Hello,

We build coating chambers and need a water-cooled oil diffusion pump to hang under each one, 300 a year. It should move at least 650 L/s of air and bring a clean chamber below 5 × 10⁻⁸ mbar. Oil must stay out of the chamber. Our 17 m³/h backing pump holds the foreline at 0.5 mbar under full gas load, and it must be ready 12 minutes after switch-on.

The valve above has a flat ASA 4 inch face: 229 mm outside, 150 mm bore, eight 18 mm holes on 191 mm. The pump carries the seal, an AS568-258 ring. The backing hose fits a 42.4 mm tube, pointing up, 270 mm from the pump's axis and 128 mm below the valve face. The floor is 650 mm below that face. The pump may take 510 mm of it, because we change heaters from below, with the pump in place. Oil is changed in place too. Two people lift it, so 18 kg at most.

We have 240 V on an L6-20 cord, for up to 1.6 kW. Cooling water is 1 L/min at 15 to 25 °C and up to 4 bar, on G1/8 male ends, and must return below 50 °C. A second water line, with M10 × 1 union nuts for 24° cones, is free for cooling the pump quickly after switch-off.

Operators forget things. If water or oil runs low, the heat must go off and stay off until someone resets it. If air bursts in through the foreline, nothing inside may lift.

We can pay 2,400 euros each. We know you as a metal-spinning and turning shop that brazes by hand torch and buys its tube in 6 m lengths.

Regards,
Purchasing, coating systems

The designer's answer:

**What the brief amounts to**

- A 150 mm bore has 177 cm². Air at room temperature enters a perfect vacuum at about 11.6 L/s per cm², or 2,050 L/s. The pump must capture about a third of that.
- The body carries 1 bar from outside. The internals may see the same 1 bar from below for a moment.
- If all the heat goes into 1 L/min of water, each kilowatt warms it by 14 K. The 25 K allowed gives 1.7 kW, so the 1.6 kW supply is the tighter limit.

**Decisions**

1. **Bulge the body beside the top jet.** A cold cap over that jet is 75 mm wide at its rim. In a straight 150 mm body it leaves 132 cm² for gas, and the jet would have to capture 42% of what arrives. I widen the body to 203 mm inside. At the cap's rim the passage is then 202 cm², and 28% is enough there. Over the coil the bulge measures 218 mm, still inside the flange.

2. **Spin and roll the body from 1.5 mm stainless 304.** A casting with 6 mm walls would add about 6 kg and take the pump to some 21 kg. Sheet also suits the shop and the price. Two spun cones meet at the bulge, above a rolled barrel. Hoop stress at the bulge is 0.1 × 103 / 1.5 = 7 MPa. A plain cylinder of that radius, 322 mm long, would buckle near 15 bar. The boiler wall is 3 mm, because the fill tube hangs on it.

3. **Heat from outside, through a finned plate.** A heater in the oil would mean opening the vacuum to change it. A bought 1,450 W platen, 140 × 15 mm, is clamped under the boiler by one M10 stud and draws 6 A. The 8 mm floor costs about 43 K (85 kW/m² × 0.008 m / 16 W/mK), so I make it no thicker. Three ring fins, 8 mm high, raise the heated surface from about 170 to 310 cm², which cuts the load on the oil from 8.5 to 4.7 W/cm². The plate's bevel lies under a shoulder in the wall, so the 1.7 kN of air pressure pushes it home and spares the weld.

4. **Three ring jets and a side ejector.** One jet moves gas fast but cannot hold back 0.5 mbar. Each ring jet passes gas to the next, and the ejector drives it into the foreline cone. The top throat is about 1.3 mm. The jet base stands 0.8 mm clear of the boiler wall, and returning oil seals that gap.

5. **Give the top jet its own clean oil.** Light fractions would spoil the final pressure. Oil flows inward past the fins and loses them on the way. A 35 mm tube stands in the middle of the boiler with its foot 1 mm above the floor. With 0.3 L of oil, about 19 mm deep, it walls off the vapour for the top jet.

6. **One rod holds the stack.** An 8 mm rod with M6 ends runs from boiler to top jet. A full bar over the stack's 145 mm foot is 1.66 kN, or 98 MPa in the lower thread, where a 2 mm vent leaves 17 mm². Annealed 304 yields at about 115 MPa at the boiler's 275 °C, and the nut's preload comes on top. That preload, and the 1 mm crowns that carry the load to the nut, must be worked out before release. A pin in the boiler wall keeps the ejector aimed at the foreline. An air burst would lift a splash baffle or a drip shield that only rests in place. Each shield is therefore spot-welded to the jet under it, and three lugs inside the jet base stand 0.3 mm above the baffle. Air gets under the baffle through 2 cm² of oil holes and pin slot and leaves through 24 cm² of vapour holes, so about a tenth of a bar lifts it, or 130 N. That is 44 N a lug, and 8 MPa at its root (44 N × 24 mm / 133 mm³).

7. **Cool the cap through the wall.** The cap is nickel-plated copper. Its two arms bolt to a copper bar brazed inside the cooled bulge. It touches the hot stack only through a thin leaf spring on a ceramic standoff. The collar clears the ceramic by 1.5 mm all round, so the stack can grow by about 1.4 mm (370 mm × 17 × 10⁻⁶ × 220 K). In an air burst, a full bar under the cap is 440 N, 84 mm from the one bolt through its arms, or 37 N m. Friction there cannot hold that, and a stop on the bar would bend it, since brazing leaves the copper soft (37 N m / 225 mm³ = 164 MPa in 6 × 15 mm). The cap needs a stop against swinging up that is carried by the inlet flange and reaches over its crown, clear of the hot standoff. The stop must also come out, because the jet base passes the 150 mm bore with only 2.3 mm to spare a side; its fixing and its strength have to be worked out.

8. **Braze a coil on instead of adding a jacket.** A jacket needs a second shell and long watertight welds. Soft 6 × 1 mm copper tube makes 12 turns on the body, nearly 5 on the foreline cone and nearly 3 on the riser. That is about 9 m, so 6 m stock needs a sleeve at the back; a second joins the riser coil. A separate stainless turn round the boiler's foot takes the quick-cooling line and stays dry while pumping.

9. **One switch for both failures.** A copper strap joins the boiler wall to the last body turn of the coil. A manual-reset switch on it opens at 149 °C. Lost water warms the strap from above, low oil from below. In normal running I estimate about 130 °C at the switch.

10. **Oil service from the side.** A vertical tube beside the boiler has equal screw plugs at top and bottom. Its lower stub is level with the oil floor and its upper stub lies above the oil.

11. **Catch oil in the foreline.** Four staggered discs hang from a wider one in the turned hose end, under a circlip, and lift out upward.

**Making, at 300 a year**

- Spun: casing cones, foreline cone, jets, drip shields, boiler skirt, heater cover and cold cap. They need even walls and round corners; holes are cut afterwards.
- Rolled and seam-welded: barrel and boiler wall. The wall is then bored for the plate.
- Turned: flange, boiler plate, hose end, ejector, rod, plugs and fittings. The seal groove is turned after welding, so that heat cannot warp it.
- Laser-cut, and bent where needed: strap, brackets, discs, baffle lugs and box back.
- Drawn in a press: switch box cover.
- Mandrel-bent: foreline elbow, at 76 mm radius on 42.4 mm tube.
- Bought: heater, switch, mains inlet, glands, couplings, seals and fasteners.

**Assembly**

1. Weld body, foreline and boiler. Turn the seal groove and leak-test.
2. Slide on the riser coil, wind the other two, braze by torch, test again and paint the outside.
3. Through the inlet, fit rod, splash baffle, jet base, upper jets with their drip shields, plug, nut and jet cap.
4. Fit standoff and cold cap, then the foreline baffle.
5. From below, clamp the heater. Add insulation, switch and wiring, then close the covers.
6. Fit couplings and drain plug, fill the oil, then fit the fill plug and inlet ring.

**Check against the brief**

| Target | Verdict |
|---|---|
| Valve face and seal | Met: 229 mm outside, 150 mm bore, eight 18 mm holes on 191 mm; ring squeeze (3.53 − 2.7) / 3.53 = 24% |
| Hose end | Met: 42.4 mm, at 270 and 128 mm |
| Height 510 mm | Met: 458 mm |
| Heater changed from below | Met: 192 mm free; the cover drops 45 mm to clear the gland's tab, the heater 35 mm to clear its stud |
| Oil changed in place | Met: the drain is level with the oil floor, and its plug has 213 mm free below |
| 18 kg | About 15 kg estimated; to be weighed |
| 1.6 kW, L6-20 | Met: 1,450 W |
| Water below 50 °C | Met: 25 + 21 = 46 °C with all heat in the water |
| Water connections | Met: G1/8 female; M10 × 1 with 24° cones; 4 bar puts 0.8 MPa in the copper tube (0.4 × 2 / 1), which yields above 30 |
| 650 L/s, 5 × 10⁻⁸ mbar, 0.5 mbar backing, oil kept out | To be tested |
| Ready in 12 minutes | 8 to 10 estimated; to be tested |
| Heat off and locked | Switch fitted; trip points to be tested |
| Air burst | Missed in part: the stack holds the splash baffle and the two drip shields, but the cold cap can swing up on its bolt, and it isn't shown that the rod holds the stack, at 98 MPa plus preload against 115. The model that follows still lacks the cap's stop, and cannot be released until it has one and the rod's preload and the crowns are worked out |
| 2,400 euros | Not costed yet, and open until it is; spun sheet, the brazed coil and bought electrical parts serve it |

Weak spots, the first two still open:

- The switch runs only about 20 K below its trip point. If it trips in normal running on 25 °C water, the strap must be made narrower below the switch.
- The top jet's oil sinks inside its tube while running, by an estimated 10 mm at most. That leaves the tube's foot covered, but it is untried; a running test must show the level.
- One bolt alone locates the cold cap, so the cap must be levelled by hand.
- Cleaning the jets means taking the pump off the valve.

design.py (build123d, millimetres) builds the pieces and their assembly, and ends with product, the parts list, where each made piece names the folder of its shop programs. Its other words: bodies: what moves as one, the first standing still; joins: how the copies of a body hold; joints: a tree, each at 0 in the pose drawn; after: joints that move first; order: each copy with the way it comes from, and how far; show: about six seconds of the product at work; stands: false if it is held, hung or bolted down; mounted: what a wall, door or bench holds; comes_out: pulls right out; along: threaded on before the wire is fixed; in_place: wound, tied or threaded where it sits; yearly: how many are made in a year; spec: the ratings, loads, sizes and flows of such a product; harnesses: wires and cables with their ends, holds and runs, cut to length; fills: oil, gas, sand, potting or vacuum in a vessel, not drawn. Part 1 of 2:

FILE: design.py
"""Water-cooled oil diffusion pump, nominal 4 inch: bulged casing, three ring jets and an ejector, cold cap, 1450 W."""
from functools import cache
from math import asin, atan, cos, degrees, radians, sin, sqrt, tan

from build123d import *


# Inlet flange, ASA 4 inch, grooved for an AS568-258 ring
HEIGHT, FLANGE_D, FLANGE_T, BORE = 458, 229, 13, 150
BOLTS, BOLT_D, BOLT_CIRCLE = 8, 18, 191
GROOVE_D, GROOVE_W, GROOVE_DEEP, INLET_CORD = 154, 4.6, 2.7, 3.53
SOCKET_DEEP, EDGE = 7, 0.5  # the casing's seat in the flange; broken edges
SLIP, SEAT = 0.1, 0.3  # play in machined seats; play a side where sheet is spun or rolled
CLEAR = {3: 3.4, 4: 4.5, 5: 5.5, 6: 6.4, 10: 11}  # clearance holes

# Casing
WALL, BULGE_R, KNUCKLE = 1.5, 101.5, 40
R_IN, R_OUT = BORE / 2, BORE / 2 + WALL
CASING_TOP = HEIGHT - FLANGE_T + SOCKET_DEEP
NECK_Z, BULGE_TOP, SEAM_Z, BULGE_LOW, WAIST_Z, BARREL_TOP, BOILER_TOP, WALL_FOOT = 432, 373, 345, 318, 250, 236, 110, 50
UPPER_CASING = [(r, CASING_TOP - z) for r, z in ((R_IN, CASING_TOP), (R_IN, NECK_Z), (BULGE_R, BULGE_TOP), (BULGE_R, SEAM_Z))]
LOWER_CASING = [(r, z - BARREL_TOP) for r, z in ((R_IN, BARREL_TOP), (R_IN, WAIST_Z), (BULGE_R, BULGE_LOW), (BULGE_R, SEAM_Z))]

# Boiler
BOILER_WALL = 3  # thicker than the casing, since the fill tube hangs on it
BOILER_R = R_OUT - BOILER_WALL
BOILER_LEAD = 4  # taper at its top, which leads the jet base in
PLATE_Z, FLOOR_Z, FIN_TOP, BOSS_TOP = 58, 66, 74, 78  # underside, oil floor, tips of the fins and seat of the jet rod
CHANNELS, CHANNEL_W, FINS_R = (12, 19, 26, 40, 54), 10, 62  # ring channels between the fins; the inner three make one well
PLATE_SEAT_R, PLATE_BEVEL = 74, 1  # the plate's weld bevel lies against a shoulder bored in the wall
PLATE_R, BOSS_R = PLATE_SEAT_R - SLIP, CHANNELS[0] - CHANNEL_W / 2
SHOULDER_Z = FLOOR_Z - PLATE_BEVEL + PLATE_R - BOILER_R
PIN_D, PIN_L, PIN_Z = 4, 8, 70  # the alignment pin stands in a hole of the wall, plug-welded from outside
SKIRT_TOP, SKIRT_H, SKIRT_R, SKIRT_T, SKIRT_CORNER = 61, 26, 84, 2, 6  # inside sizes

# Foreline
FORE_Z, FORE_X, FORE_TOP, FORE_D, ELBOW_R = 168, 270, 330, 42.4, 76
CONE_END, CONE_L, CONE_ANGLE, SPIGOT_L = 190, 128, 9.5, 32
PORT_D = 77
FORE_BORE, SPIGOT_Z = FORE_D - 2 * WALL, FORE_TOP - SPIGOT_L
SPIGOT_BORE, SPIGOT_TAPER, RING_SEAT_D, RING_LAND = 35, 4, 37, 3  # a thick waist inside the spigot carries the baffle
RING_UP, RING_GROOVE_W, RING_GROOVE_D = 10, 1.6, 39  # groove for a circlip DIN 472 37 x 1.5
RING_T, RING_W, RING_GAP, RING_LUG, RING_HOLE = 1.5, 3.6, 7, 5.5, 2.5
DISCS, DISC_D, TOP_DISC_D, DISC_T, DISC_PITCH, DISC_LAP = 4, 34.5, 36.7, 1, 14, 6  # foreline baffle: four discs hang from a wider one
BAFFLE_ROD, BAFFLE_L, BAFFLE_GRIP = 4, 70, 10  # its rod stands above the top disc, for pliers
RING_Z = SPIGOT_Z + RING_UP

# Cooling water: soft tube in two lengths round casing and cone, coupled to a third round the riser
TUBE_D, TUBE_WALL, TUBE_BEND, BRAZE_GAP = 6, 1, 16, 0.15
COIL_LIFT = TUBE_D / 2 + BRAZE_GAP
COIL_HEIGHTS = (407, 398, 390, 381, 372, 363, 355, 346, 337, 328, 317, 305,
                296, 287, 279, 270, 262, 253, 246, 235, 231, 218, 219, 202)  # each half turn, from the foreline's side
CONE_WRAP, CONE_PITCH, RISER_WRAP, RISER_PITCH = 1740, 11.7, 1020, 17  # wraps in degrees
COIL_LEAD = 35  # degrees from a fitting until the tube lies on the wall
COIL_CLIMB = 0.15  # slope of the last turn, from the switch strap up onto the cone
LINK_CORNER, LINK_R = (223, 5, 190), 36  # the run along the elbow
STRAIGHT, LINK_LEADS = 10, (25, 19)  # short straights for the bender's clamp
SLEEVE_X, SLEEVE_D, SLEEVE_BORE, SLEEVE_L = 177, 8, 6.2, 20
SPLICE_Z, SPLICE_AT = 311, 11  # tube comes in 6 m lengths, so a second sleeve lies at the back, ahead of this half turn
INLET_Z, INLET_AF, INLET_L, OUTLET_Z, OUTLET_AF, OUTLET_L = 411, 16, 25, 287, 15, 21
FITTING_FLOOR, FITTING_SIDE, SADDLE = 3.5, 5, 2  # bottom of the bore and the tube's hole, from the wall; stock for the outlet's saddle
BSP_D, BSP_PITCH, BSP_CORE, BSP_DEEP, SEAL_T = 9.73, 0.907, 8.8, 9, 1
NECK_SLOPE = (BULGE_R - R_IN) / (NECK_Z - BULGE_TOP)
INLET_R = R_IN + (NECK_Z - INLET_Z) * NECK_SLOPE + WALL / cos(atan(NECK_SLOPE))
QUICK_Z, QUICK_SPREAD, QUICK_LEAD, QUICK_BEND, QUICK_END, QUICK_SLOT, QUICK_SLOT_SPREAD = 54, 13, 12.5, 10, 108, 10, 14
SOCKET_R, SOCKET_D, SOCKET_L, SOCKET_TAIL, SOCKET_TAPER = 103, 16, 17, 8, 6
NIPPLE_AF, NIPPLE_HEX, NIPPLE_THREAD, NIPPLE_BORE = 14, 7, 8, 4.5  # G1/8 stud coupling
NOSE_D, NOSE_PITCH, NOSE_L, NOSE_MOUTH, NOSE_SEAT = 10, 1, 11, 7.5, 5.5  # ISO 8434-1 LL6: M10 x 1 and a 24 degree cone, for the line's union nut

# Fill and drain tube, with AS568-113 rings
FILL_Y, FILL_Z, FILL_D, FILL_L = -120, 39, 28, 112
STUB_HEIGHTS, STUB_D, STUB_BORE, STUB_SEAT = (72, 97), 16, 12, 9  # stubs into the boiler: a drain level with the floor, a vent above the oil
STUB_L = -FILL_Y - STUB_SEAT - PLATE_SEAT_R
PLUG_AF, PLUG_H, DIMPLE_D, DIMPLE_DEEP = 30, 18, 18, 1.5
PLUG_D, PLUG_PITCH, PLUG_L, PLUG_COLLAR, PLUG_RELIEF, PLUG_NECK, FILL_THREAD = 14, 1.5, 20, 1.4, 2.65, 11.8, 24
GLAND_D, GLAND_DEEP, PLUG_CORD = 21, 2, 2.62

# Jet stack; profiles are the inside of the sheet, as (radius, depth under the crown)
JET_T, JET_CORNER, CENTRE_D, CENTRE_FOOT, CENTRE_TOP = 1, 3, 28, 104, 408
SPLASH_Z, BASE_Z, THIRD_Z = 112, 285, 362
STEP = THIRD_Z - BASE_Z - JET_T
SPLASH = [(14.5, 4), (16.5, 4), (21.5, 0), (47, 0), (63.5, 18), (63.5, SPLASH_Z - FLOOR_Z)]  # a funnel leads the centre tube in
FRACTION_D, FRACTION_WALL, FRACTION_Z = 35, 1.5, FLOOR_Z + 1  # stands in the oil and walls off the top jet's own boiler
FRACTION_L = SPLASH_Z - SPLASH[0][1] - FRACTION_Z
BASE_R = BOILER_R - 0.8 - JET_T  # returning oil seals this gap
JET_BASE = [(28, 0), (40, 0), (40, 15), (50.5, 27), (50.5, 60), (66, 85), (66, 178), (BASE_R, 188), (BASE_R, BASE_Z - FLOOR_Z)]
THIRD_JET = [(CENTRE_D / 2 + SEAT, 0), (21, 0), (21, 13), (30, 21), (30, STEP), (39.8, STEP), (61.5, 118)]  # its skirt centres it on the base
SECOND_JET = [(CENTRE_D / 2 + SLIP, 0), (23, 0), (39, 34)]
LOWER_SHIELD, UPPER_SHIELD = [(33, 0), (45, 0), (64, 40)], [(16, 0), (26, 0), (40.5, 31)]
SPLASH_HOLES, SPLASH_HOLE_R = (12, 16), 36  # count, diameter
BAFFLE_LUGS, BAFFLE_LUG = (60, 180, 300), (24, 2, 20)  # bearings, and size, of the lugs that hold the splash baffle down in an air burst
BASE_VENTS, THIRD_VENTS = (18, 10, 8.5), (12, 8, 7.5)  # count, diameter, depth
OIL_HOLES, OIL_HOLE_UP, KEY_W, KEY_H = (6, 6), 4.5, 4.6, 5
EJECTOR_X, EJECTOR_D, EJECTOR_TAIL, EJECTOR_L, EJECTOR_LAND, EJECTOR_WALL = 70, 30, 25, 34, 9, 1.5
ROD_BAR, ROD_D, ROD_L, ROD_IN, ROD_NECK, ROD_THREAD, ROD_RUNOUT = 8, 6, 359, 8, 28, 14, 1.5  # turned down to M6 at both ends
ROD_VENT, ROD_VENT_UP, TOMMY_D, TOMMY_UP = 2, 12, 3, 325  # vent for the boiler's blind hole; hole for a tommy bar
CAP_THREAD, CAP_CORE, CAP_PIN_D, CAP_PIN_DEEP, CAP_PIN_R = 7.5, 9, 3.2, 4, 10  # two holes take a pin spanner
JET_PLUG_R, JET_PLUG_H, JET_PLUG_LAND, JET_PLUG_SPIGOT, HUB_D, HUB_H, JAM_NUT_H = 20.3, 10, 1, 6, 9.5, 2, 3
JET_PLUG_HOLES, JET_PLUG_HOLE_R = (6, 7), 8.5
JET_CAP_TOP_R, JET_CAP_RIM_R, JET_CAP_H, JET_CAP_CROWN, JET_CAP_ROOF_R = 15, 27, 29, 13.5, 19.6
JET_CAP_Z = CENTRE_TOP + JET_PLUG_H + HUB_H + JAM_NUT_H + JET_CAP_CROWN  # the nut clamps the stack, and the cap locks it

# Cold cap
STANDOFF_D, STANDOFF_L, STANDOFF_THREAD, STANDOFF_HEAD, SCREW_VENT = 9, 15, 4, 3.1, 1  # its stud and screw are vented
COLD_Z, COLD_R, COLD_H, COLD_T, COLD_ANGLE, COLD_CORNER, COLD_TURN = 441.5, 20, 40, 1.5, 22, 4, -45
COLLAR_D, COLLAR_H, COLLAR_BORE, COLLAR_SPIGOT, SPRING_SCREW_UP = 18, 7.5, 12, 15, 4  # an open gap all round the ceramic
COLD_CAP = [((COLLAR_SPIGOT + SLIP) / 2, 0), (COLD_R, 0), (COLD_R + COLD_H * tan(radians(COLD_ANGLE)), COLD_H)]
SPRING_W, SPRING_T, SPRING_LEAF, SPRING_LEG, SPRING_BEND, SPRING_PRELOAD = 18, 0.2, 18, 11.4, 2, 3
SPRING_Z = JET_CAP_Z + STANDOFF_L + STANDOFF_HEAD  # low enough for its tip to stay under the seal face when hot
SPRING_SCREW_Z = COLD_Z + COLD_T + SPRING_SCREW_UP
BAR_Z, BAR_T, BAR_H, BAR_L, BAR_BOLT_R = 356, 6, 15, 25, 84  # wall bar, clear of the bore
ARM_Z, ARM_T, ARM_FOLD, ARM_FOOT, ARM_ROOT = 438, 2, 72, 10, 30
FORK = BAR_T + SEAT  # the arms slip over the bar, and the bolt draws them onto it
ARM_TIP = [(91, 366), (91, 347), (78, 347)]  # (radius, height) round the bolt

# Heater
HEATER_TURN, HEATER_D, HEATER_T = 35, 140, 15  # a ground platen, centred by the stud
POST_D, POST_L, TERMINAL_L, LUG_T, POSTS = 8, 27, 6, 0.8, [(32, -12), (32, 12)]  # its cold ends reach through the insulation
CLAMP_T, POST_HOLE, STUD_D, STUD_L = 5, 10, 10, 35
CLAMP_Z, TERMINAL_Z = PLATE_Z - HEATER_T - CLAMP_T, PLATE_Z - HEATER_T - POST_L
PAD_D, PAD_T, PAD_HOLE, PAD_NOTCH, PAD_SLOT, PAD_SLOT_X = 164, 18, 24, (16, 30), 50, 40  # insulation
COVER_H, COVER_T, COVER_CORNER, COVER_SCREW_Z, COVER_SCREWS = 48, 1, 3, 41, (-150, -30, 90)
COVER_R, DRAIN_D = SKIRT_R + SKIRT_T + 2 * SEAT, 4  # play for two spun pieces; a drain hole
HEATER_COVER = [(DRAIN_D / 2, 0), (COVER_R, 0), (COVER_R, COVER_H - COVER_T)]

# Glands M12 x 1.5 grip the leads on fixed tabs; both covers are notched, and come off without them
ENTRY_BORE, ENTRY_D, ENTRY_PITCH, ENTRY_THREAD, ENTRY_HOLE, ENTRY_NOTCH = 7.6, 12, 1.5, 6, 12.3, 18
ENTRY_AF, ENTRY_HEX, ENTRY_DOME, ENTRY_H, ENTRY_NUT_AF, ENTRY_NUT_H = 15, 4.6, 12, 17, 15, 2.8
ENTRY_Z, ENTRY_PLATE_W, ENTRY_PLATE_H, ENTRY_PLATE_T, ENTRY_RIM = 13, 26, 42, 3, 10
BOX_ENTRY_Y, BOX_ENTRY_UP, BOX_TAB_W, BOX_RELIEF = -18, 11, 22, 1.5

# Thermal switch, on a strap from the boiler wall to the last turn of the coil
BOX_TURN, BOX_Z, BOX_W, BOX_H, BOX_DEEP, BOX_T, BOX_CORNER, BOX_EDGE = -50, 121, 61, 74, 26, 1, 8, 5
BOX_POSTS, BOX_POST_AF, BOX_WINDOW, BACK_RIM, BACK_CORNER = (-20, 20), 7, 14, 1.5, 3
BOX_GAP = 0.3  # the cover sits on its posts, clear of the back and its tab
BOX_TAB_X = BOX_W / 2 - BOX_T - BOX_GAP
STRAP_W, STRAP_T, STRAP_TOP, STRAP_R = 28, 4, 210, R_OUT + COIL_LIFT + TUBE_D / 2
STRAP_KNEE, STRAP_END, STRAP_FOLD, STRAP_FOOT_W = 96, 64, 20, 14
STRAP_HOLES = (48, 66)  # spare tapped holes above the box
SWITCH_D, SWITCH_H, SWITCH_NECK, SWITCH_TOP, BUTTON_D, BUTTON_H, BUTTON_TRAVEL = 16, 16, 13, 25, 6, 4, 1.5
SWITCH_SCREWS, SWITCH_EARS, EAR_T, TAB_SPAN, TAB_W, TAB_T, TAB_UP = (-12, 12), 31, 1, 36, 6.3, 0.8, 12

# Power inlet, NEMA L6-20P, on its bracket
POWER_Z, BRACKET_X, BRACKET_T, BRACKET_W, BRACKET_SHOULDER, BRACKET_NECK, BRACKET_TOP, BRACKET_HOLE = 82, 208, 5, 76, 46, 24, 72, 54
POWER_D, POWER_L, POWER_FLANGE, POWER_RIBS, POWER_SCREW_R, POWER_SCREW_TURN = 59, 70, 3, 24, 34, 75
GRIP_D, GRIP_TIP, GRIP_L, GRIP_BORE = 28, 15, 16, 6.5
WELL_D, WELL_DEEP, BLADE_R, BLADE, POWER_TERMINALS = 51, 26, 11, (1.6, 8, 20), 40  # the terminals lie inside the rear cover
EARTH_AT, LOCK_WASHER_T = (-31, -31), 0.9

X, Y, Z = Vector(1, 0, 0), Vector(0, 1, 0), Vector(0, 0, 1)
ON_BASE, HANGING = (Align.CENTER, Align.CENTER, Align.MIN), (Align.CENTER, Align.CENTER, Align.MAX)


def radial(turn, r, z):
    """A plane that faces outward at that bearing, with its y upward."""
    out = X.rotate(Axis.Z, turn)
    return Plane(out * r + Z * z, x_dir=Z.cross(out), z_dir=out)


def ring_of(count, r, z):
    return [radial(90 + 360 * k / count, r, z) for k in range(count)]


def half_section(*points):
    with BuildSketch(Plane.XZ) as section:
        Polygon(*points, align=None)
    return section.sketch


def sheet_section(profile, thickness, corner):
    """Sheet of even thickness on the right of a profile with round corners."""
    with BuildSketch(Plane.XZ) as section:
        with BuildLine():
            FilletPolyline(*profile, radius=corner)
            offset(amount=thickness, side=Side.RIGHT)
        make_face()
    return section.sketch


def tube_section(path, d, bore):
    with BuildSketch(Plane(path @ 0, z_dir=path % 0)) as section:
        Circle(d / 2)
        Circle(bore / 2, mode=Mode.SUBTRACT)
    return section.sketch


def hexagon(af, low, high):
    """Hexagon bar with corners on x, which are chamfered at its upper end."""
    with BuildPart() as bar:
        with BuildSketch(Plane.XY.offset(low)):
            RegularPolygon(af / 2, 6, major_radius=False)
        extrude(amount=high - low)
        revolve(half_section((af / 2 - EDGE, high), (af - EDGE, high), (af - EDGE, high - af / 2)), mode=Mode.SUBTRACT)
    return bar.part


# Body

def make_inlet_flange():
    with BuildPart() as flange:
        Cylinder(FLANGE_D / 2, FLANGE_T, align=HANGING)
        Hole(R_IN)
        chamfer(flange.edges().filter_by(GeomType.CIRCLE), EDGE)
        with Locations((0, 0, -FLANGE_T)):
            Cylinder(R_OUT + SEAT, SOCKET_DEEP, align=ON_BASE, mode=Mode.SUBTRACT)
        with BuildSketch():
            Circle(GROOVE_D / 2 + GROOVE_W)
            Circle(GROOVE_D / 2, mode=Mode.SUBTRACT)
        extrude(amount=-GROOVE_DEEP, mode=Mode.SUBTRACT)
        with PolarLocations(BOLT_CIRCLE / 2, BOLTS, 180 / BOLTS):
            Hole(BOLT_D / 2)
    return flange.part


def make_casing(profile):
    with BuildPart() as casing:
        revolve(sheet_section(profile, WALL, KNUCKLE))
    return casing.part


def make_barrel():
    with BuildPart() as barrel:
        Cylinder(R_OUT, BARREL_TOP - BOILER_TOP, align=ON_BASE)
        Hole(R_IN)
        with BuildSketch(radial(0, 0, FORE_Z - BOILER_TOP)):
            Circle(PORT_D / 2)
        extrude(amount=BORE, mode=Mode.SUBTRACT)
    return barrel.part


def make_boiler_wall():
    high = BOILER_TOP - WALL_FOOT
    with BuildPart() as wall:
        revolve(half_section((BOILER_R, 0), (R_OUT, 0), (R_OUT, high), (R_IN, high), (BOILER_R, high - BOILER_LEAD)))
        Cylinder(PLATE_SEAT_R, SHOULDER_Z - WALL_FOOT, align=ON_BASE, mode=Mode.SUBTRACT)
        with Locations([radial(-90, R_OUT, z - WALL_FOOT) for z in STUB_HEIGHTS]):
            Hole(STUB_D / 2, 2 * BOILER_WALL)
        with Locations(radial(180, R_OUT, PIN_Z - WALL_FOOT)):
            Hole((PIN_D + SLIP) / 2, 2 * BOILER_WALL)
    return wall.part


def make_boiler_plate():
    with BuildPart() as plate:
        Cylinder(PLATE_R, FLOOR_Z - PLATE_Z, align=ON_BASE)
        chamfer(plate.edges().sort_by(Axis.Z)[-1], PLATE_BEVEL)  # takes the inside weld, which is turned flush for the jet base
        for r, top in ((FINS_R, FIN_TOP), (BOSS_R, BOSS_TOP)):
            Cylinder(r, top - PLATE_Z, align=ON_BASE)
        with BuildSketch(Plane.XY.offset(FLOOR_Z - PLATE_Z)):
            for r in reversed(CHANNELS):
                Circle(r + CHANNEL_W / 2)
                Circle(r - CHANNEL_W / 2, mode=Mode.SUBTRACT)
            with Locations((0, -(FINS_R + CHANNELS[0]) / 2)):  # the oil's way inward
                Rectangle(CHANNEL_W, FINS_R - CHANNELS[0] + 2)
        extrude(amount=FIN_TOP - FLOOR_Z, mode=Mode.SUBTRACT)
        with Locations((0, 0, BOSS_TOP - PLATE_Z)):
            Hole(CLEAR[ROD_D] / 2, ROD_RUNOUT)
            CounterBoreHole((ROD_D - 1) / 2, ROD_D / 2, ROD_IN + 2, ROD_IN + 5)
    return plate.part


def make_boiler_skirt():
    with BuildPart() as skirt:
        revolve(sheet_section([(R_OUT + SLIP / 2, 0), (SKIRT_R, 0), (SKIRT_R, SKIRT_H)], SKIRT_T, SKIRT_CORNER))
        for side in (-1, 1):
            with BuildSketch(radial(90 + side * QUICK_SLOT_SPREAD, R_OUT, SKIRT_H)):
                SlotCenterPoint((0, 0), (0, SKIRT_TOP - QUICK_Z - SKIRT_H), QUICK_SLOT)
            extrude(amount=SKIRT_H, mode=Mode.SUBTRACT)
        with Locations([radial(-turn, SKIRT_R, SKIRT_TOP - COVER_SCREW_Z) for turn in COVER_SCREWS]):
            Hole(CLEAR[4] / 2, 2 * SKIRT_T)
    return skirt.part


@cache
def foreline_axis():
    with BuildLine() as axis:
        FilletPolyline((CONE_END, 0, FORE_Z), (FORE_X, 0, FORE_Z), (FORE_X, 0, SPIGOT_Z), radius=ELBOW_R)
    return axis.wire()


def foreline_r(x):
    return FORE_D / 2 + max(CONE_END - x, 0) * tan(radians(CONE_ANGLE))


def make_foreline_cone():
    wide = foreline_r(CONE_END - CONE_L)
    with BuildPart() as cone:
        revolve(half_section((FORE_BORE / 2, 0), (FORE_D / 2, 0), (wide, CONE_L), (wide - WALL, CONE_L)))
        with BuildSketch(Plane.YZ), Locations((0, CONE_END)):  # saddle on the barrel
            Circle(R_OUT)
        extrude(amount=BORE, both=True, mode=Mode.SUBTRACT)
    return cone.part


def make_foreline_elbow():
    with BuildPart() as elbow:
        sweep(tube_section(foreline_axis(), FORE_D, FORE_BORE), foreline_axis())
    return elbow.part


def spigot_bore():
    """From the weld upward, as (diameter, height): the waist, the top disc's seat, and the lead-in for its ring."""
    seat, land = RING_UP - DISC_T, RING_UP + RING_GROOVE_W + RING_LAND
    return [(FORE_BORE, 0), (SPIGOT_BORE, SPIGOT_TAPER), (SPIGOT_BORE, seat), (RING_SEAT_D, seat),
            (RING_SEAT_D, land), (FORE_BORE, land + SPIGOT_TAPER), (FORE_BORE, SPIGOT_L)]


def make_foreline_spigot():
    """The turned end that takes the backing hose and, inside, the baffle."""
    with BuildPart() as spigot:
        Cylinder(FORE_D / 2, SPIGOT_L, align=ON_BASE)
        chamfer(spigot.edges().sort_by(Axis.Z)[-1], EDGE)
        revolve(half_section((0, 0), *[(d / 2, z) for d, z in spigot_bore()], (0, SPIGOT_L)), mode=Mode.SUBTRACT)
        with Locations((0, 0, RING_UP)):
            Cylinder(RING_GROOVE_D / 2, RING_GROOVE_W, align=ON_BASE, mode=Mode.SUBTRACT)
    return spigot.part


def make_baffle_disc(d):
    with BuildPart() as disc:
        with BuildSketch():
            Circle(d / 2)
            split(bisect_by=Plane.YZ.offset(-DISC_LAP))
            Circle(BAFFLE_ROD / 2 + SLIP, mode=Mode.SUBTRACT)
        extrude(amount=DISC_T)
    return disc.part


def make_baffle_rod():
    with BuildPart() as rod:
        Cylinder(BAFFLE_ROD / 2, BAFFLE_L, align=ON_BASE)
    return rod.part


def make_tube(d, bore, length):
    with BuildPart() as tube:
        Cylinder(d / 2, length, align=ON_BASE)
        Hole(bore / 2)
    return tube.part


def make_fill_tube():
    with BuildPart() as tube:
        Cylinder(FILL_D / 2, FILL_L, align=ON_BASE)
        chamfer(tube.edges().filter_by(GeomType.CIRCLE), EDGE)
        Hole((PLUG_D - PLUG_PITCH) / 2)
        with Locations(Pos(0, 0, FILL_L), Rot(180, 0, 0)):
            CounterBoreHole(PLUG_D / 2, GLAND_D / 2, GLAND_DEEP, FILL_THREAD)
        with Locations([radial(90, FILL_D / 2, z - FILL_Z) for z in STUB_HEIGHTS]):
            CounterBoreHole(STUB_BORE / 2, STUB_D / 2, FILL_D / 2 - STUB_SEAT, FILL_D / 2)
    return tube.part


def make_oil_plug():
    r, lead = PLUG_D / 2, (PLUG_D - PLUG_NECK) / 2
    with BuildPart() as plug:
        add(hexagon(PLUG_AF, 0, PLUG_H))
        revolve(half_section((0, -PLUG_L), (r - lead, -PLUG_L), (r, lead - PLUG_L), (r, 0), (0, 0)))
        with BuildSketch(Plane.XZ), Locations((PLUG_NECK / 2, -PLUG_COLLAR)):
            Rectangle(r, PLUG_RELIEF, align=(Align.MIN, Align.MAX))
        revolve(mode=Mode.SUBTRACT)
        with Locations((0, 0, PLUG_H)):
            Hole(DIMPLE_D / 2, DIMPLE_DEEP)
    return plug.part


# Cooling

@cache
def coil_envelope():
    """The casing's outline at the middle of the tube, as (radius, height)."""
    with BuildLine() as inside:
        FilletPolyline((R_IN, 0), (R_IN, WAIST_Z), (BULGE_R, BULGE_LOW), (BULGE_R, BULGE_TOP), (R_IN, NECK_Z), radius=KNUCKLE)
    return inside.wire().offset_2d(WALL + COIL_LIFT, side=Side.RIGHT, closed=False)


def on_casing(z, turn):
    return radial(turn, coil_envelope().intersect(Axis((0, z, 0), X))[0].X, z).origin


def lying(z, turn, climb=0):
    """A point of the tube on the casing, with its heading."""
    return on_casing(z, turn), (radial(turn, 0, 0).x_dir + Z * climb).normalized()


def on_cone(turn):
    """The middle of the tube, so many degrees round the foreline cone from the top of its root."""
    x = R_OUT + COIL_LIFT + CONE_PITCH * turn / 360
    return Vector(x, 0, FORE_Z) + Z.rotate(Axis.X, -turn) * (foreline_r(x) + COIL_LIFT / cos(radians(CONE_ANGLE)))


def two_arcs(a, leave, b, arrive):
    """The pair of tangent arcs that leaves a and arrives at b along these headings."""
    chord, spread = b - a, 2 - 2 * leave.dot(arrive)
    lean = chord.dot(leave + arrive)
    joint = (a + b + (leave - arrive) * (sqrt(lean ** 2 + spread * chord.dot(chord)) - lean) / spread) / 2
    first = Edge.make_tangent_arc(a, leave, joint)
    return [first, Edge.make_tangent_arc(joint, first % 1, b)]


def winding(start, centre, axis, angle, pitch):
    """A helix, anticlockwise about the axis, whose ends ease into the plane of the turn."""
    turns = [angle * k / (angle // 15) for k in range(angle // 15 + 1)]
    spokes = [(start - centre).rotate(Axis((0, 0, 0), axis), turn) for turn in turns]
    return Edge.make_spline([centre + spoke + axis * pitch * turn / 360 for spoke, turn in zip(spokes, turns)],
                            [axis.cross(spokes[k]).normalized() for k in (0, -1)], scale=False)


def casing_turns(first, last, before, after):
    """Half turns on the casing, led in and out through points with their headings."""
    ends = [lying(COIL_HEIGHTS[k], 180 * k) for k in range(first, last)]
    leads = [*zip(before, [*before[1:], ends[0]]), *zip([ends[-1], *after], after)]
    return [Edge.make_tangent_arc(*a, b[0]) for a, b in zip(ends, ends[1:])] + [arc for a, b in leads for arc in two_arcs(*a, *b)]


def splice(along):
    return on_casing(SPLICE_Z, 90) + Vector(-along, (SLEEVE_D - TUBE_D) / 2)


def upper_coil_path():
    """From the inlet fitting over the bulge to the sleeve at the back."""
    inlet = Vector(0, -INLET_R - FITTING_SIDE, INLET_Z)
    with BuildLine() as path:
        Line(inlet + X * BSP_CORE / 2, inlet + X * STRAIGHT)
        add(casing_turns(0, SPLICE_AT, [(inlet + X * STRAIGHT, X), lying(INLET_Z, COIL_LEAD - 90)],
                         [lying(SPLICE_Z, 90 - COIL_LEAD), (splice(-SLEEVE_L / 2), -X)]))
        Line(splice(-SLEEVE_L / 2), splice(0))
    return path.wire()


@cache
def lower_coil_path():
    """On down the waist, under the switch strap and round the cone to the sleeve on the foreline."""
    turn = Edge.make_spline([on_cone(angle) for angle in range(0, CONE_WRAP + 1, 15)])
    root = turn @ 0 - (turn % 0) * STRAIGHT
    with BuildLine() as path:
        Line(splice(0), splice(SLEEVE_L / 2))
        add(casing_turns(SPLICE_AT, len(COIL_HEIGHTS), [(splice(SLEEVE_L / 2), -X), lying(SPLICE_Z, 90 + COIL_LEAD)],
                         [lying(COIL_HEIGHTS[-1], BOX_TURN, COIL_CLIMB), (root, turn % 0)]))
        Line(root, turn @ 0)
        add(turn)
        corner = turn @ 1 + (turn % 1) * LINK_LEADS[0]
        run = Vector(LINK_CORNER) - corner
        FilletPolyline(turn @ 1, corner, corner + run * (SLEEVE_X - corner.X) / run.X, radius=TUBE_BEND)
    return path.wire()


def riser_coil_path():
    """Along the elbow and up the riser to the outlet fitting."""
    outlet = Vector(FORE_X, -FORE_D / 2 - FITTING_SIDE, OUTLET_Z)
    foot = Vector(FORE_X, 0, OUTLET_Z - RISER_PITCH * RISER_WRAP / 360)
    riser = Plane(Pos(foot) * radial(180 - RISER_WRAP, FORE_D / 2 + COIL_LIFT, 0).location)
    with BuildLine() as path:
        FilletPolyline(lower_coil_path() @ 1, LINK_CORNER, riser.origin - riser.x_dir * LINK_LEADS[1], riser.origin, radius=(LINK_R, TUBE_BEND))
        add(turn := winding(riser.origin, foot, Z, RISER_WRAP, RISER_PITCH))
        top = turn @ 1
        FilletPolyline(top, (top.X, outlet.Y, outlet.Z), outlet - X * BSP_CORE / 2, radius=FORE_X - top.X - OUTLET_AF / 2)
    return path.wire()


def quick_cool_path():
    """One turn round the foot of the boiler, with both ends bent outward."""
    r = R_OUT + COIL_LIFT
    legs = [[radial(-90 + side * turn, reach, 0).origin
             for turn, reach in ((QUICK_SPREAD, QUICK_END), (QUICK_SPREAD, r / cos(radians(QUICK_LEAD))), (QUICK_SPREAD + QUICK_LEAD, r))]
            for side in (1, -1)]
    with BuildLine() as path:
        FilletPolyline(*legs[0], radius=QUICK_BEND)
        ThreePointArc(legs[0][-1], (0, r), legs[1][-1])
        FilletPolyline(*legs[1][::-1], radius=QUICK_BEND)
    return path.wire()


def make_coil(path):
    with BuildPart() as coil:
        sweep(tube_section(path, TUBE_D, TUBE_D - 2 * TUBE_WALL), path)
    return coil.part


def make_water_fitting(af, length, slope=0, foot=0):
    """G1/8 female; its foot is cut to the slope of the wall, and the coil enters through a flat."""
    with BuildPart() as fitting:
        add(hexagon(af, -af, length))
        split(bisect_by=Plane((0, 0, -foot), z_dir=(-slope, 0, 1)))
        with Locations((0, 0, length)):
            CounterBoreHole(BSP_CORE / 2, BSP_D / 2, BSP_DEEP, length - FITTING_FLOOR)
        with Locations(radial(90, af / 2, FITTING_SIDE)):
            Hole((TUBE_D + SLIP) / 2, af / 2 - 2)
        with Locations(radial(-90, -2, FITTING_SIDE)):  # the drill's point
            Cone((TUBE_D + SLIP) / 2, 0, 0.3 * (TUBE_D + SLIP), align=ON_BASE, mode=Mode.SUBTRACT)
    return fitting.part


def make_water_outlet():
    with BuildPart() as outlet:
        add(make_water_fitting(OUTLET_AF, OUTLET_L, foot=SADDLE))
        with BuildSketch(Plane.YZ), Locations((0, -FORE_D / 2)):  # saddle on the riser
            Circle(FORE_D / 2)
        extrude(amount=OUTLET_AF, both=True, mode=Mode.SUBTRACT)
    return outlet.part


def make_quick_cool_socket():
    with BuildPart() as socket:
        revolve(half_section((0, 0), (SOCKET_TAIL / 2, 0), (SOCKET_D / 2, SOCKET_TAPER), (SOCKET_D / 2, SOCKET_L), (0, SOCKET_L)))
        chamfer(socket.edges().sort_by(Axis.Z)[-1], EDGE)
        with Locations((0, 0, SOCKET_L)):  # G1/8 female
            CounterBoreHole(BSP_CORE / 2, BSP_D / 2, BSP_DEEP, SOCKET_L - SOCKET_TAPER)
        Hole((TUBE_D + SLIP) / 2)
    return socket.part


# Jet stack

def make_jet_cone(profile):
    with BuildPart() as cone:
        revolve(sheet_section(profile, JET_T, JET_CORNER))
    return cone.part


def make_splash_baffle():
    r, foot = SPLASH[-1]
    with BuildPart() as baffle:
        revolve(sheet_section(SPLASH, JET_T, JET_CORNER))
        with PolarLocations(SPLASH_HOLE_R, SPLASH_HOLES[0]):
            Hole(SPLASH_HOLES[1] / 2)
        with Locations(ring_of(OIL_HOLES[0], r, foot - OIL_HOLE_UP)):
            Hole(OIL_HOLES[1] / 2, 2 * JET_T)
    return baffle.part


def make_jet_base():
    (r, foot), (count, d, depth) = JET_BASE[-1], BASE_VENTS
    with BuildPart() as base:
        revolve(sheet_section(JET_BASE, JET_T, JET_CORNER))
        with Locations(ring_of(count, JET_BASE[1][0], depth)):
            Hole(d / 2, 2 * JET_T)
        with Locations(ring_of(OIL_HOLES[0], r, foot - OIL_HOLE_UP)):
            Hole(OIL_HOLES[1] / 2, 2 * JET_T)
        with BuildSketch(radial(0, 0, BASE_Z - FORE_Z)):
            Circle((EJECTOR_D + SLIP) / 2)
        with BuildSketch(radial(180, 0, foot)):  # slot for the alignment pin
            SlotCenterPoint((0, 0), (0, KEY_H), KEY_W)
        extrude(amount=R_IN, mode=Mode.SUBTRACT)
    return base.part


def make_ejector():
    mouth, tail = EJECTOR_D / 2, EJECTOR_TAIL / 2
    with BuildPart() as ejector:
        revolve(half_section((tail - EJECTOR_WALL, -EJECTOR_L), (tail, -EJECTOR_L), (mouth, -EJECTOR_LAND), (mouth, 0), (mouth - EJECTOR_WALL, 0)))
    return ejector.part


def make_baffle_lug():
    """Welded on edge inside the jet base, just above the splash baffle."""
    with BuildPart() as lug:
        Box(*BAFFLE_LUG, align=(Align.MAX, Align.CENTER, Align.MIN))
    return lug.part


def make_third_jet():
    count, d, depth = THIRD_VENTS
    with BuildPart() as jet:
        revolve(sheet_section(THIRD_JET, JET_T, JET_CORNER))
        with Locations(ring_of(count, THIRD_JET[1][0], depth)):
            Hole(d / 2, 2 * JET_T)
    return jet.part


def rod_holes():
    """Diameter and place of each cross hole."""
    return [(d, radial(0, ROD_BAR / 2, z)) for d, z in ((ROD_VENT, ROD_VENT_UP), (TOMMY_D, TOMMY_UP))]


def make_jet_rod():
    with BuildPart() as rod:
        Cylinder(ROD_D / 2, ROD_L, align=ON_BASE)
        chamfer(rod.edges().filter_by(GeomType.CIRCLE), EDGE)
        with Locations((0, 0, ROD_IN)):
            Cylinder(ROD_BAR / 2, ROD_L - ROD_IN - ROD_NECK, align=ON_BASE)
        Hole(ROD_VENT / 2, ROD_VENT_UP + ROD_VENT)
        for d, place in rod_holes():
            with Locations(place):
                Hole(d / 2)
    return rod.part


def make_jet_plug():
    with BuildPart() as plug:
        revolve(half_section((0, 0), (CENTRE_D / 2, 0), (JET_PLUG_R, JET_PLUG_H - JET_PLUG_LAND), (JET_PLUG_R, JET_PLUG_H), (0, JET_PLUG_H)))
        Cylinder(CENTRE_D / 2 - JET_T - 2 * SLIP, JET_PLUG_SPIGOT, align=HANGING)
        Cylinder(HUB_D / 2, JET_PLUG_H + HUB_H, align=ON_BASE)
        Hole(CLEAR[ROD_D] / 2)
        with PolarLocations(JET_PLUG_HOLE_R, JET_PLUG_HOLES[0]):
            Hole(JET_PLUG_HOLES[1] / 2)
    return plug.part


def make_jet_cap():
    with BuildPart() as cap:
        revolve(half_section((0, 0), (JET_CAP_TOP_R, 0), (JET_CAP_RIM_R, JET_CAP_H), (JET_CAP_RIM_R - JET_T, JET_CAP_H),
                             (JET_CAP_ROOF_R, JET_CAP_CROWN), (0, JET_CAP_CROWN)))
        Hole(STANDOFF_THREAD / 2)
        with Locations((0, 0, JET_CAP_CROWN)):
            CounterBoreHole((ROD_D - 1) / 2, ROD_D / 2, CAP_THREAD, CAP_CORE)
        with PolarLocations(CAP_PIN_R, 2):
            Hole(CAP_PIN_D / 2, CAP_PIN_DEEP)
    return cap.part


# Cold cap

def make_cold_cap():
    with BuildPart() as cap:
        revolve(sheet_section(COLD_CAP, COLD_T, COLD_CORNER))
    return cap.part


def make_cold_cap_collar():
    with BuildPart() as collar:
        Cylinder(COLLAR_D / 2, COLLAR_H, align=ON_BASE)
        Cylinder(COLLAR_SPIGOT / 2, 2 * COLD_T, align=HANGING)
        Hole(COLLAR_BORE / 2)
        with Locations(radial(90, COLLAR_D / 2, SPRING_SCREW_UP)):
            Hole(3 / 2, COLLAR_D / 2)
    return collar.part


def arm_plane(side):
    """The inner face of a cold cap arm; its y is the fold about which the foot lies flat on the cap's cone."""
    half = radians(COLD_ANGLE)
    touch = asin(cos(radians(ARM_FOLD)) / cos(half))
    r = COLD_R + (COLD_Z - ARM_Z) * tan(half) + COLD_T / cos(half)
    x = (r - FORK / 2 * sin(touch)) / cos(touch)
    return Plane((x, side * FORK / 2, ARM_Z), x_dir=(cos(touch), 0, tan(half)), z_dir=(0, side, 0))


def make_cold_cap_arm(side):
    *tip, bolt = (arm_plane(side).to_local_coords(Vector(r, side * FORK / 2, z)) for r, z in (*ARM_TIP, (BAR_BOLT_R, BAR_Z)))
    knee = Vector(ARM_T * tan(radians(ARM_FOLD / 2)), ARM_T)
    toe, web = knee + Vector(-ARM_FOOT, 0).rotate(Axis.Z, -ARM_FOLD), 4 * ARM_T
    with BuildPart() as arm:
        extrude(sheet_section([toe, knee, (web, ARM_T)], ARM_T, ARM_T), ARM_ROOT, dir=(0, side, 0))
        with BuildSketch():
            Polygon(*[(web, 0), *tip, (web, side * ARM_ROOT)][::side], align=None)
            with Locations(bolt):
                Circle(CLEAR[5] / 2, mode=Mode.SUBTRACT)
        extrude(amount=ARM_T)
    return arm.part


def make_wall_bar():
    with BuildPart() as bar:
        with BuildSketch():
            with Locations((BULGE_R - BRAZE_GAP - BAR_L / 2 - BAR_BOLT_R, 0)):
                Rectangle(BAR_L, BAR_H)
            Circle(CLEAR[6] / 2, mode=Mode.SUBTRACT)  # wide for its M5 bolt, so that the cap can be levelled
        extrude(amount=BAR_T / 2, both=True)
    return bar.part


def make_leaf_spring():
    with BuildPart() as spring:
        extrude(sheet_section([(0, -SPRING_LEG), (0, 0), (-SPRING_LEAF, 0)], SPRING_T, SPRING_BEND), SPRING_W / 2, both=True)
        with Locations(radial(0, 0, SPRING_SCREW_Z - SPRING_Z)):
            Hole(CLEAR[3] / 2)
    return spring.part


# Heater and electrics

def make_heater_clamp():
    with BuildPart() as clamp:
        Cylinder(HEATER_D / 2, CLAMP_T, align=ON_BASE)
        Hole(CLEAR[STUD_D] / 2)
        with Locations(POSTS):
            Hole(POST_HOLE / 2)
    return clamp.part


def make_upper_insulation():
    """Shields the terminals and their leads from the clamp."""
    with BuildPart() as pad:
        with BuildSketch():
            Circle(PAD_D / 2)
            with Locations((PAD_D / 2, 0)):  # passes the gland
                Rectangle(*PAD_NOTCH, mode=Mode.SUBTRACT)
        extrude(amount=PAD_T)
        Hole(PAD_HOLE / 2)
        with Locations(POSTS):
            Hole(POST_D / 2)
    return pad.part


def make_lower_insulation():
    with BuildPart() as pad:
        with BuildSketch():
            Circle(PAD_D / 2)
            SlotCenterPoint((PAD_D / 2, 0), (PAD_SLOT_X, 0), PAD_SLOT, mode=Mode.SUBTRACT)  # room for the terminals and their leads
        extrude(amount=PAD_T)
    return pad.part


def make_gland_plate():
    with BuildPart() as plate:
        with BuildSketch(), Locations((0, ENTRY_PLATE_H / 2 - ENTRY_RIM)):
            RectangleRounded(ENTRY_PLATE_W, ENTRY_PLATE_H, 2)
        extrude(amount=-ENTRY_PLATE_T)
        Hole(ENTRY_HOLE / 2)
    return plate.part


def make_heater_cover():
    with BuildPart() as cover:
        revolve(sheet_section(HEATER_COVER, COVER_T, COVER_CORNER))
        with Locations([radial(turn, COVER_R, COVER_SCREW_Z - COVER_T) for turn in COVER_SCREWS]):
            Hole(CLEAR[4] / 2, 2 * COVER_T)
        with BuildSketch(radial(HEATER_TURN, R_OUT, COVER_H - COVER_T)):
            SlotCenterPoint((0, 0), (0, ENTRY_Z - COVER_H), ENTRY_NOTCH)
        extrude(amount=COVER_H, mode=Mode.SUBTRACT)
    return cover.part


def strap_profile():
    """The strap's face toward the casing: height from the switch, and distance out from the strap's front."""
    knee, drop = STRAP_KNEE - BOX_Z, STRAP_R - R_OUT
    return [(STRAP_TOP - BOX_Z, -STRAP_T), (knee, -STRAP_T),
            (knee - drop / tan(radians(STRAP_FOLD)), -STRAP_T - drop), (STRAP_END - BOX_Z, -STRAP_T - drop)]


def make_switch_strap():
    with BuildPart() as strap:
        extrude(sheet_section(strap_profile(), STRAP_T, (STRAP_T, 2 * STRAP_T)), STRAP_FOOT_W / 2, both=True)
        with BuildSketch(), Locations((BOX_POSTS[0], 0)):
            Rectangle(STRAP_TOP - BOX_Z - BOX_POSTS[0], STRAP_W, align=(Align.MIN, Align.CENTER))
        extrude(amount=-STRAP_T)
        for d, places in ((4, BOX_POSTS), (3, SWITCH_SCREWS + STRAP_HOLES)):
            with Locations([(x, 0) for x in places]):
                Hole(d / 2)
    return strap.part


def box_back_face():
    """The flat of the back, up to the bend of its tab."""
    with BuildSketch() as face:
        RectangleRounded(BOX_W + 2 * BACK_RIM, BOX_H + 2 * BACK_RIM, BACK_CORNER)
        for d, places in ((4, BOX_POSTS), (3, SWITCH_SCREWS)):
            with Locations([(0, y) for y in places]):
                Circle(CLEAR[d] / 2, mode=Mode.SUBTRACT)
        with Locations((BOX_TAB_X - 2 * BOX_T - BOX_RELIEF, BOX_ENTRY_Y)):
            Rectangle(BOX_W, BOX_TAB_W + 2 * BOX_RELIEF, align=(Align.MIN, Align.CENTER), mode=Mode.SUBTRACT)
            Rectangle(BOX_RELIEF, BOX_TAB_W, align=(Align.MIN, Align.CENTER))
    return face.sketch


def make_box_back():
    x = BOX_TAB_X - BOX_T
    tab = sheet_section([(x - BOX_T - BOX_RELIEF, BOX_T), (x, BOX_T), (x, BOX_T + BOX_ENTRY_UP + ENTRY_RIM)], BOX_T, BOX_T)
    with BuildPart() as back:
        extrude(box_back_face(), BOX_T)
        extrude(Pos(0, BOX_ENTRY_Y) * tab, BOX_TAB_W / 2, both=True)
        with Locations(Plane((x, BOX_ENTRY_Y, BOX_T + BOX_ENTRY_UP), z_dir=X)):
            Hole(ENTRY_HOLE / 2)
    return back.part


def box_form(inset):
    """The box cover as a solid, so far inside its outer face."""
    with BuildPart() as form:
        with BuildSketch(Plane.XY.offset(BOX_GAP)):
            RectangleRounded(BOX_W - 2 * inset, BOX_H - 2 * inset, BOX_CORNER - inset)
        extrude(amount=BOX_DEEP - BOX_GAP - inset)
        fillet(form.edges().group_by(Axis.Z)[-1], BOX_EDGE - inset)
    return form.part


def make_box_cover():
    with BuildPart() as cover:
        add(box_form(0))
        add(box_form(BOX_T), mode=Mode.SUBTRACT)
        Hole(BOX_WINDOW / 2)
        with Locations([(0, y) for y in BOX_POSTS]):
            Hole(CLEAR[4] / 2)
        with BuildSketch(Plane.YZ):
            SlotCenterPoint((BOX_ENTRY_Y, 0), (BOX_ENTRY_Y, BOX_ENTRY_UP), ENTRY_NOTCH)
        extrude(amount=BOX_W, mode=Mode.SUBTRACT)
    return cover.part


def power_screws():
    return PolarLocations(POWER_SCREW_R, 3, POWER_SCREW_TURN)


def make_power_bracket():
    half, reach = BRACKET_W / 2, BRACKET_X - FORE_X + ELBOW_R
    saddle = FORE_Z + ELBOW_R - sqrt((ELBOW_R + FORE_D / 2) ** 2 - reach ** 2) + FORE_D / 2 - POWER_Z
    with BuildPart() as bracket:
        with BuildSketch() as outline:
            Polygon((-half, -half), (half, -half), (half, BRACKET_SHOULDER), (BRACKET_NECK / 2, BRACKET_TOP),
                    (-BRACKET_NECK / 2, BRACKET_TOP), (-half, BRACKET_SHOULDER), align=None)
            fillet(outline.vertices().sort_by(Axis.Y)[:4], BRACKET_T)
            with Locations((0, saddle)):
                Circle(FORE_D / 2, mode=Mode.SUBTRACT)
            Circle(BRACKET_HOLE / 2, mode=Mode.SUBTRACT)
        extrude(amount=-BRACKET_T)
        with Locations(*power_screws(), EARTH_AT):
            Hole(4 / 2)
    return bracket.part


# Bought parts

def make_heater():
    """A tubular element bedded in an iron platen, with both cold ends turned down."""
    with BuildPart() as heater:
        Cylinder(HEATER_D / 2, HEATER_T, align=ON_BASE)
        with Locations((0, 0, HEATER_T)):  # clears the stud's weld
            CounterBoreHole(CLEAR[STUD_D] / 2, 0.75 * STUD_D, 0.4 * STUD_D)
        with Locations(POSTS):
            Cylinder(POST_D / 2, POST_L, align=HANGING)
            Cylinder(4 / 2, POST_L + TERMINAL_L, align=HANGING)
    return heater.part


def make_hose_nipple():
    with BuildPart() as nipple:
        Cylinder(BSP_D / 2, NIPPLE_THREAD, align=HANGING)
        Cylinder(NOSE_D / 2, NIPPLE_HEX + NOSE_L, align=ON_BASE)
        rims = nipple.edges().filter_by(GeomType.CIRCLE).sort_by(Axis.Z)
        chamfer([rims[0], rims[-1]], EDGE)
        add(hexagon(NIPPLE_AF, 0, NIPPLE_HEX))
        Hole(NIPPLE_BORE / 2)
        with Locations((0, 0, NIPPLE_HEX + NOSE_L)):
            CounterSinkHole((TUBE_D + SLIP) / 2, NOSE_MOUTH / 2, NOSE_SEAT, 24)
    return nipple.part


def make_thermal_switch():
    with BuildPart() as switch:
        with BuildSketch():
            SlotOverall(SWITCH_EARS, SWITCH_NECK, rotation=90)
        extrude(amount=EAR_T)
        Cylinder(SWITCH_D / 2, SWITCH_H, align=ON_BASE)
        Cylinder(SWITCH_NECK / 2, SWITCH_TOP, align=ON_BASE)
        with Locations((0, 0, TAB_UP)):
            Box(TAB_SPAN, TAB_W, TAB_T)
        with Locations([(0, y) for y in SWITCH_SCREWS]):
            Hole(CLEAR[3] / 2)
        with Locations((0, 0, SWITCH_TOP)):
            Hole((BUTTON_D + SLIP) / 2, BUTTON_H + BUTTON_TRAVEL)
    return switch.part


def make_reset_button():
    with BuildPart() as button:
        Cylinder(BUTTON_D / 2, 1.5 * BUTTON_H, align=ON_BASE)
        with Locations((0, 0, 1.5 * BUTTON_H)):
            Hole(BUTTON_D / 4, BUTTON_TRAVEL)
    return button.part


def make_power_inlet():
    with BuildPart() as inlet:
        Cylinder(POWER_D / 2, POWER_L, align=ON_BASE)
        fillet(inlet.edges().sort_by(Axis.Z)[-1], 3)
        with BuildSketch(Plane.XY.offset(3 * POWER_FLANGE)), PolarLocations(POWER_D / 2, POWER_RIBS, 180 / POWER_RIBS):
            Rectangle(2.4, 3)
        extrude(amount=POWER_L, mode=Mode.SUBTRACT)
        Cylinder(BRACKET_W / 2, POWER_FLANGE, align=ON_BASE)
        with Locations((0, 0, POWER_L)):  # cord grip
            Cylinder(GRIP_D / 2, GRIP_L / 3, align=ON_BASE)
            Cone(GRIP_D / 2 - 1, GRIP_TIP / 2, GRIP_L, align=ON_BASE)
        with Locations((0, 0, POWER_TERMINALS)):
            Cylinder(WELL_D / 2, POWER_L - POWER_FLANGE - POWER_TERMINALS, align=ON_BASE, mode=Mode.SUBTRACT)
            Cylinder(GRIP_BORE / 2, POWER_L, align=ON_BASE, mode=Mode.SUBTRACT)
        Hole(WELL_D / 2, WELL_DEEP)
        with Locations((0, 0, WELL_DEEP)), PolarLocations(BLADE_R, 3):
            Box(*BLADE, align=HANGING)
        with power_screws():
            Hole(CLEAR[4] / 2, POWER_FLANGE)
    return inlet.part


def make_retaining_ring():
    r = RING_GROOVE_D / 2
    with BuildPart() as ring:
        with BuildSketch():
            Circle(r)
            with Locations((-0.2 * RING_W, 0)):
                Circle(r - 0.8 * RING_W, mode=Mode.SUBTRACT)
            with Locations((-r, 0)):
                Rectangle(2 * RING_LUG + 1, RING_GAP + 4 * RING_HOLE)
                Rectangle(r, RING_GAP, mode=Mode.SUBTRACT)
            Circle(r, mode=Mode.INTERSECT)
            with Locations([(0.7 * RING_LUG - r, side * (RING_GAP / 2 + RING_HOLE)) for side in (-1, 1)]):
                Circle(RING_HOLE / 2, mode=Mode.SUBTRACT)
        extrude(amount=RING_T)
    return ring.part


def make_o_ring(bore, cord):
    with BuildPart() as ring:
        Torus((bore + cord) / 2, cord / 2)
    return ring.part


def make_cable_gland():
    with BuildPart() as gland:
        Cylinder(ENTRY_AF / 2 - EDGE - SLIP, ENTRY_H, align=ON_BASE)
        fillet(gland.edges().sort_by(Axis.Z)[-1], 2.5)
        add(hexagon(ENTRY_AF, 0, ENTRY_HEX))
        add(hexagon(ENTRY_AF, ENTRY_HEX + 1, ENTRY_DOME))
        Cylinder(ENTRY_D / 2, ENTRY_THREAD, align=HANGING)
        Hole(ENTRY_BORE / 2)
    return gland.part


def make_pin(d, length):
    with BuildPart() as pin:
        Cylinder(d / 2, length, align=ON_BASE)
        chamfer(pin.edges().filter_by(GeomType.CIRCLE), d / 10)
    return pin.part

def make_set_screw(d, length):
    with BuildPart() as screw:
        Cylinder(d / 2, length, align=HANGING)
        with BuildSketch():
            RegularPolygon(d / 4, 6, major_radius=False)
        extrude(amount=-d / 2, mode=Mode.SUBTRACT)
    return screw.part


def make_socket_screw(d, length, head, key):
    with BuildPart() as screw:
        Cylinder(head / 2, d, align=ON_BASE)
        chamfer(screw.edges().sort_by(Axis.Z)[-1], d / 10)
        Cylinder(d / 2, length, align=HANGING)
        with BuildSketch(Plane.XY.offset(d)):
            RegularPolygon(key / 2, 6, major_radius=False)
        extrude(amount=-0.55 * d, mode=Mode.SUBTRACT)
    return screw.part


def make_vented(plain):
    with BuildPart() as screw:
        add(plain)
        Hole(SCREW_VENT / 2)
    return screw.part


def make_pan_screw(d, length, head, high):
    with BuildPart() as screw:
        Cylinder(head / 2, high, align=ON_BASE)
        fillet(screw.edges().sort_by(Axis.Z)[-1], high / 2)
        Cylinder(d / 2, length, align=HANGING)
        with BuildSketch(Plane.XY.offset(high)):
            Rectangle(d, d / 5)
            Rectangle(d / 5, d)
        extrude(amount=-0.6 * high, mode=Mode.SUBTRACT)
    return screw.part


def make_hex_bolt(d, length, af, high):
    with BuildPart() as bolt:
        add(hexagon(af, 0, high))
        Cylinder(d / 2, length, align=HANGING)
    return bolt.part


def make_box_post():
    with BuildPart() as post:
        add(make_hex_bolt(4, 6, BOX_POST_AF, BOX_DEEP - BOX_T))
        with Locations((0, 0, BOX_DEEP - BOX_T)):
            Hole(4 / 2, 10)
    return post.part


def make_nut(d, af, high):
    with BuildPart() as nut:
        add(hexagon(af, 0, high))
        Hole(d / 2)
    return nut.part


def up(z):
    return Pos(0, 0, z)


def hung(z):
    """Mouth downward, with the crown at that height."""
    return Pos(0, 0, z) * Rot(180, 0, 0)


BOX = radial(BOX_TURN, STRAP_R + STRAP_T, BOX_Z).location
POWER = radial(180, -BRACKET_X, POWER_Z).location
GRIP, EARTH = POWER * up(POWER_L + GRIP_L), POWER * Pos(EARTH_AT)
COLD, HEATER = Rot(0, 0, COLD_TURN), Rot(0, 0, HEATER_TURN)
WATER_IN = radial(-90, INLET_R, INLET_Z).location * Rot(0, 0, -90)
WATER_OUT = Pos(FORE_X, 0, 0) * radial(-90, FORE_D / 2, OUTLET_Z).location * Rot(0, 0, 90)
QUICK_ENDS = [radial(-90 + side * QUICK_SPREAD, SOCKET_R, QUICK_Z).location for side in (-1, 1)]
FILL_ENDS = [Pos(0, FILL_Y, FILL_Z + FILL_L) * Rot(0, 0, 15), Pos(0, FILL_Y, 0) * hung(FILL_Z)]
COVER_SEATS = [*[radial(turn, COVER_R + COVER_T, COVER_SCREW_Z).location for turn in COVER_SCREWS],
               *[BOX * Pos(0, y, BOX_T + BOX_DEEP) for y in BOX_POSTS]]
ARM_SEATS = [COLD * Pos(BAR_BOLT_R, 0, 0) * radial(turn, FORK / 2 + ARM_T, BAR_Z).location for turn in (90, -90)]
SPRING_SEAT = COLD * radial(90, COLLAR_D / 2 + SPRING_T, SPRING_SCREW_Z).location
TERMINALS = [HEATER * Pos(post) * hung(TERMINAL_Z) for post in POSTS]
SLEEVES = [Plane(lower_coil_path() @ end, z_dir=lower_coil_path() % end).location for end in (0, 1)]
BOX_ENTRY = BOX * Pos(0, BOX_ENTRY_Y) * radial(0, BOX_TAB_X, BOX_T + BOX_ENTRY_UP).location
HEATER_ENTRY = radial(HEATER_TURN, sqrt(SKIRT_R ** 2 - (ENTRY_PLATE_W / 2) ** 2), ENTRY_Z).location

if __name__ == "__main__":
    disc, socket, nipple, plug = make_baffle_disc(DISC_D), make_quick_cool_socket(), make_hose_nipple(), make_oil_plug()
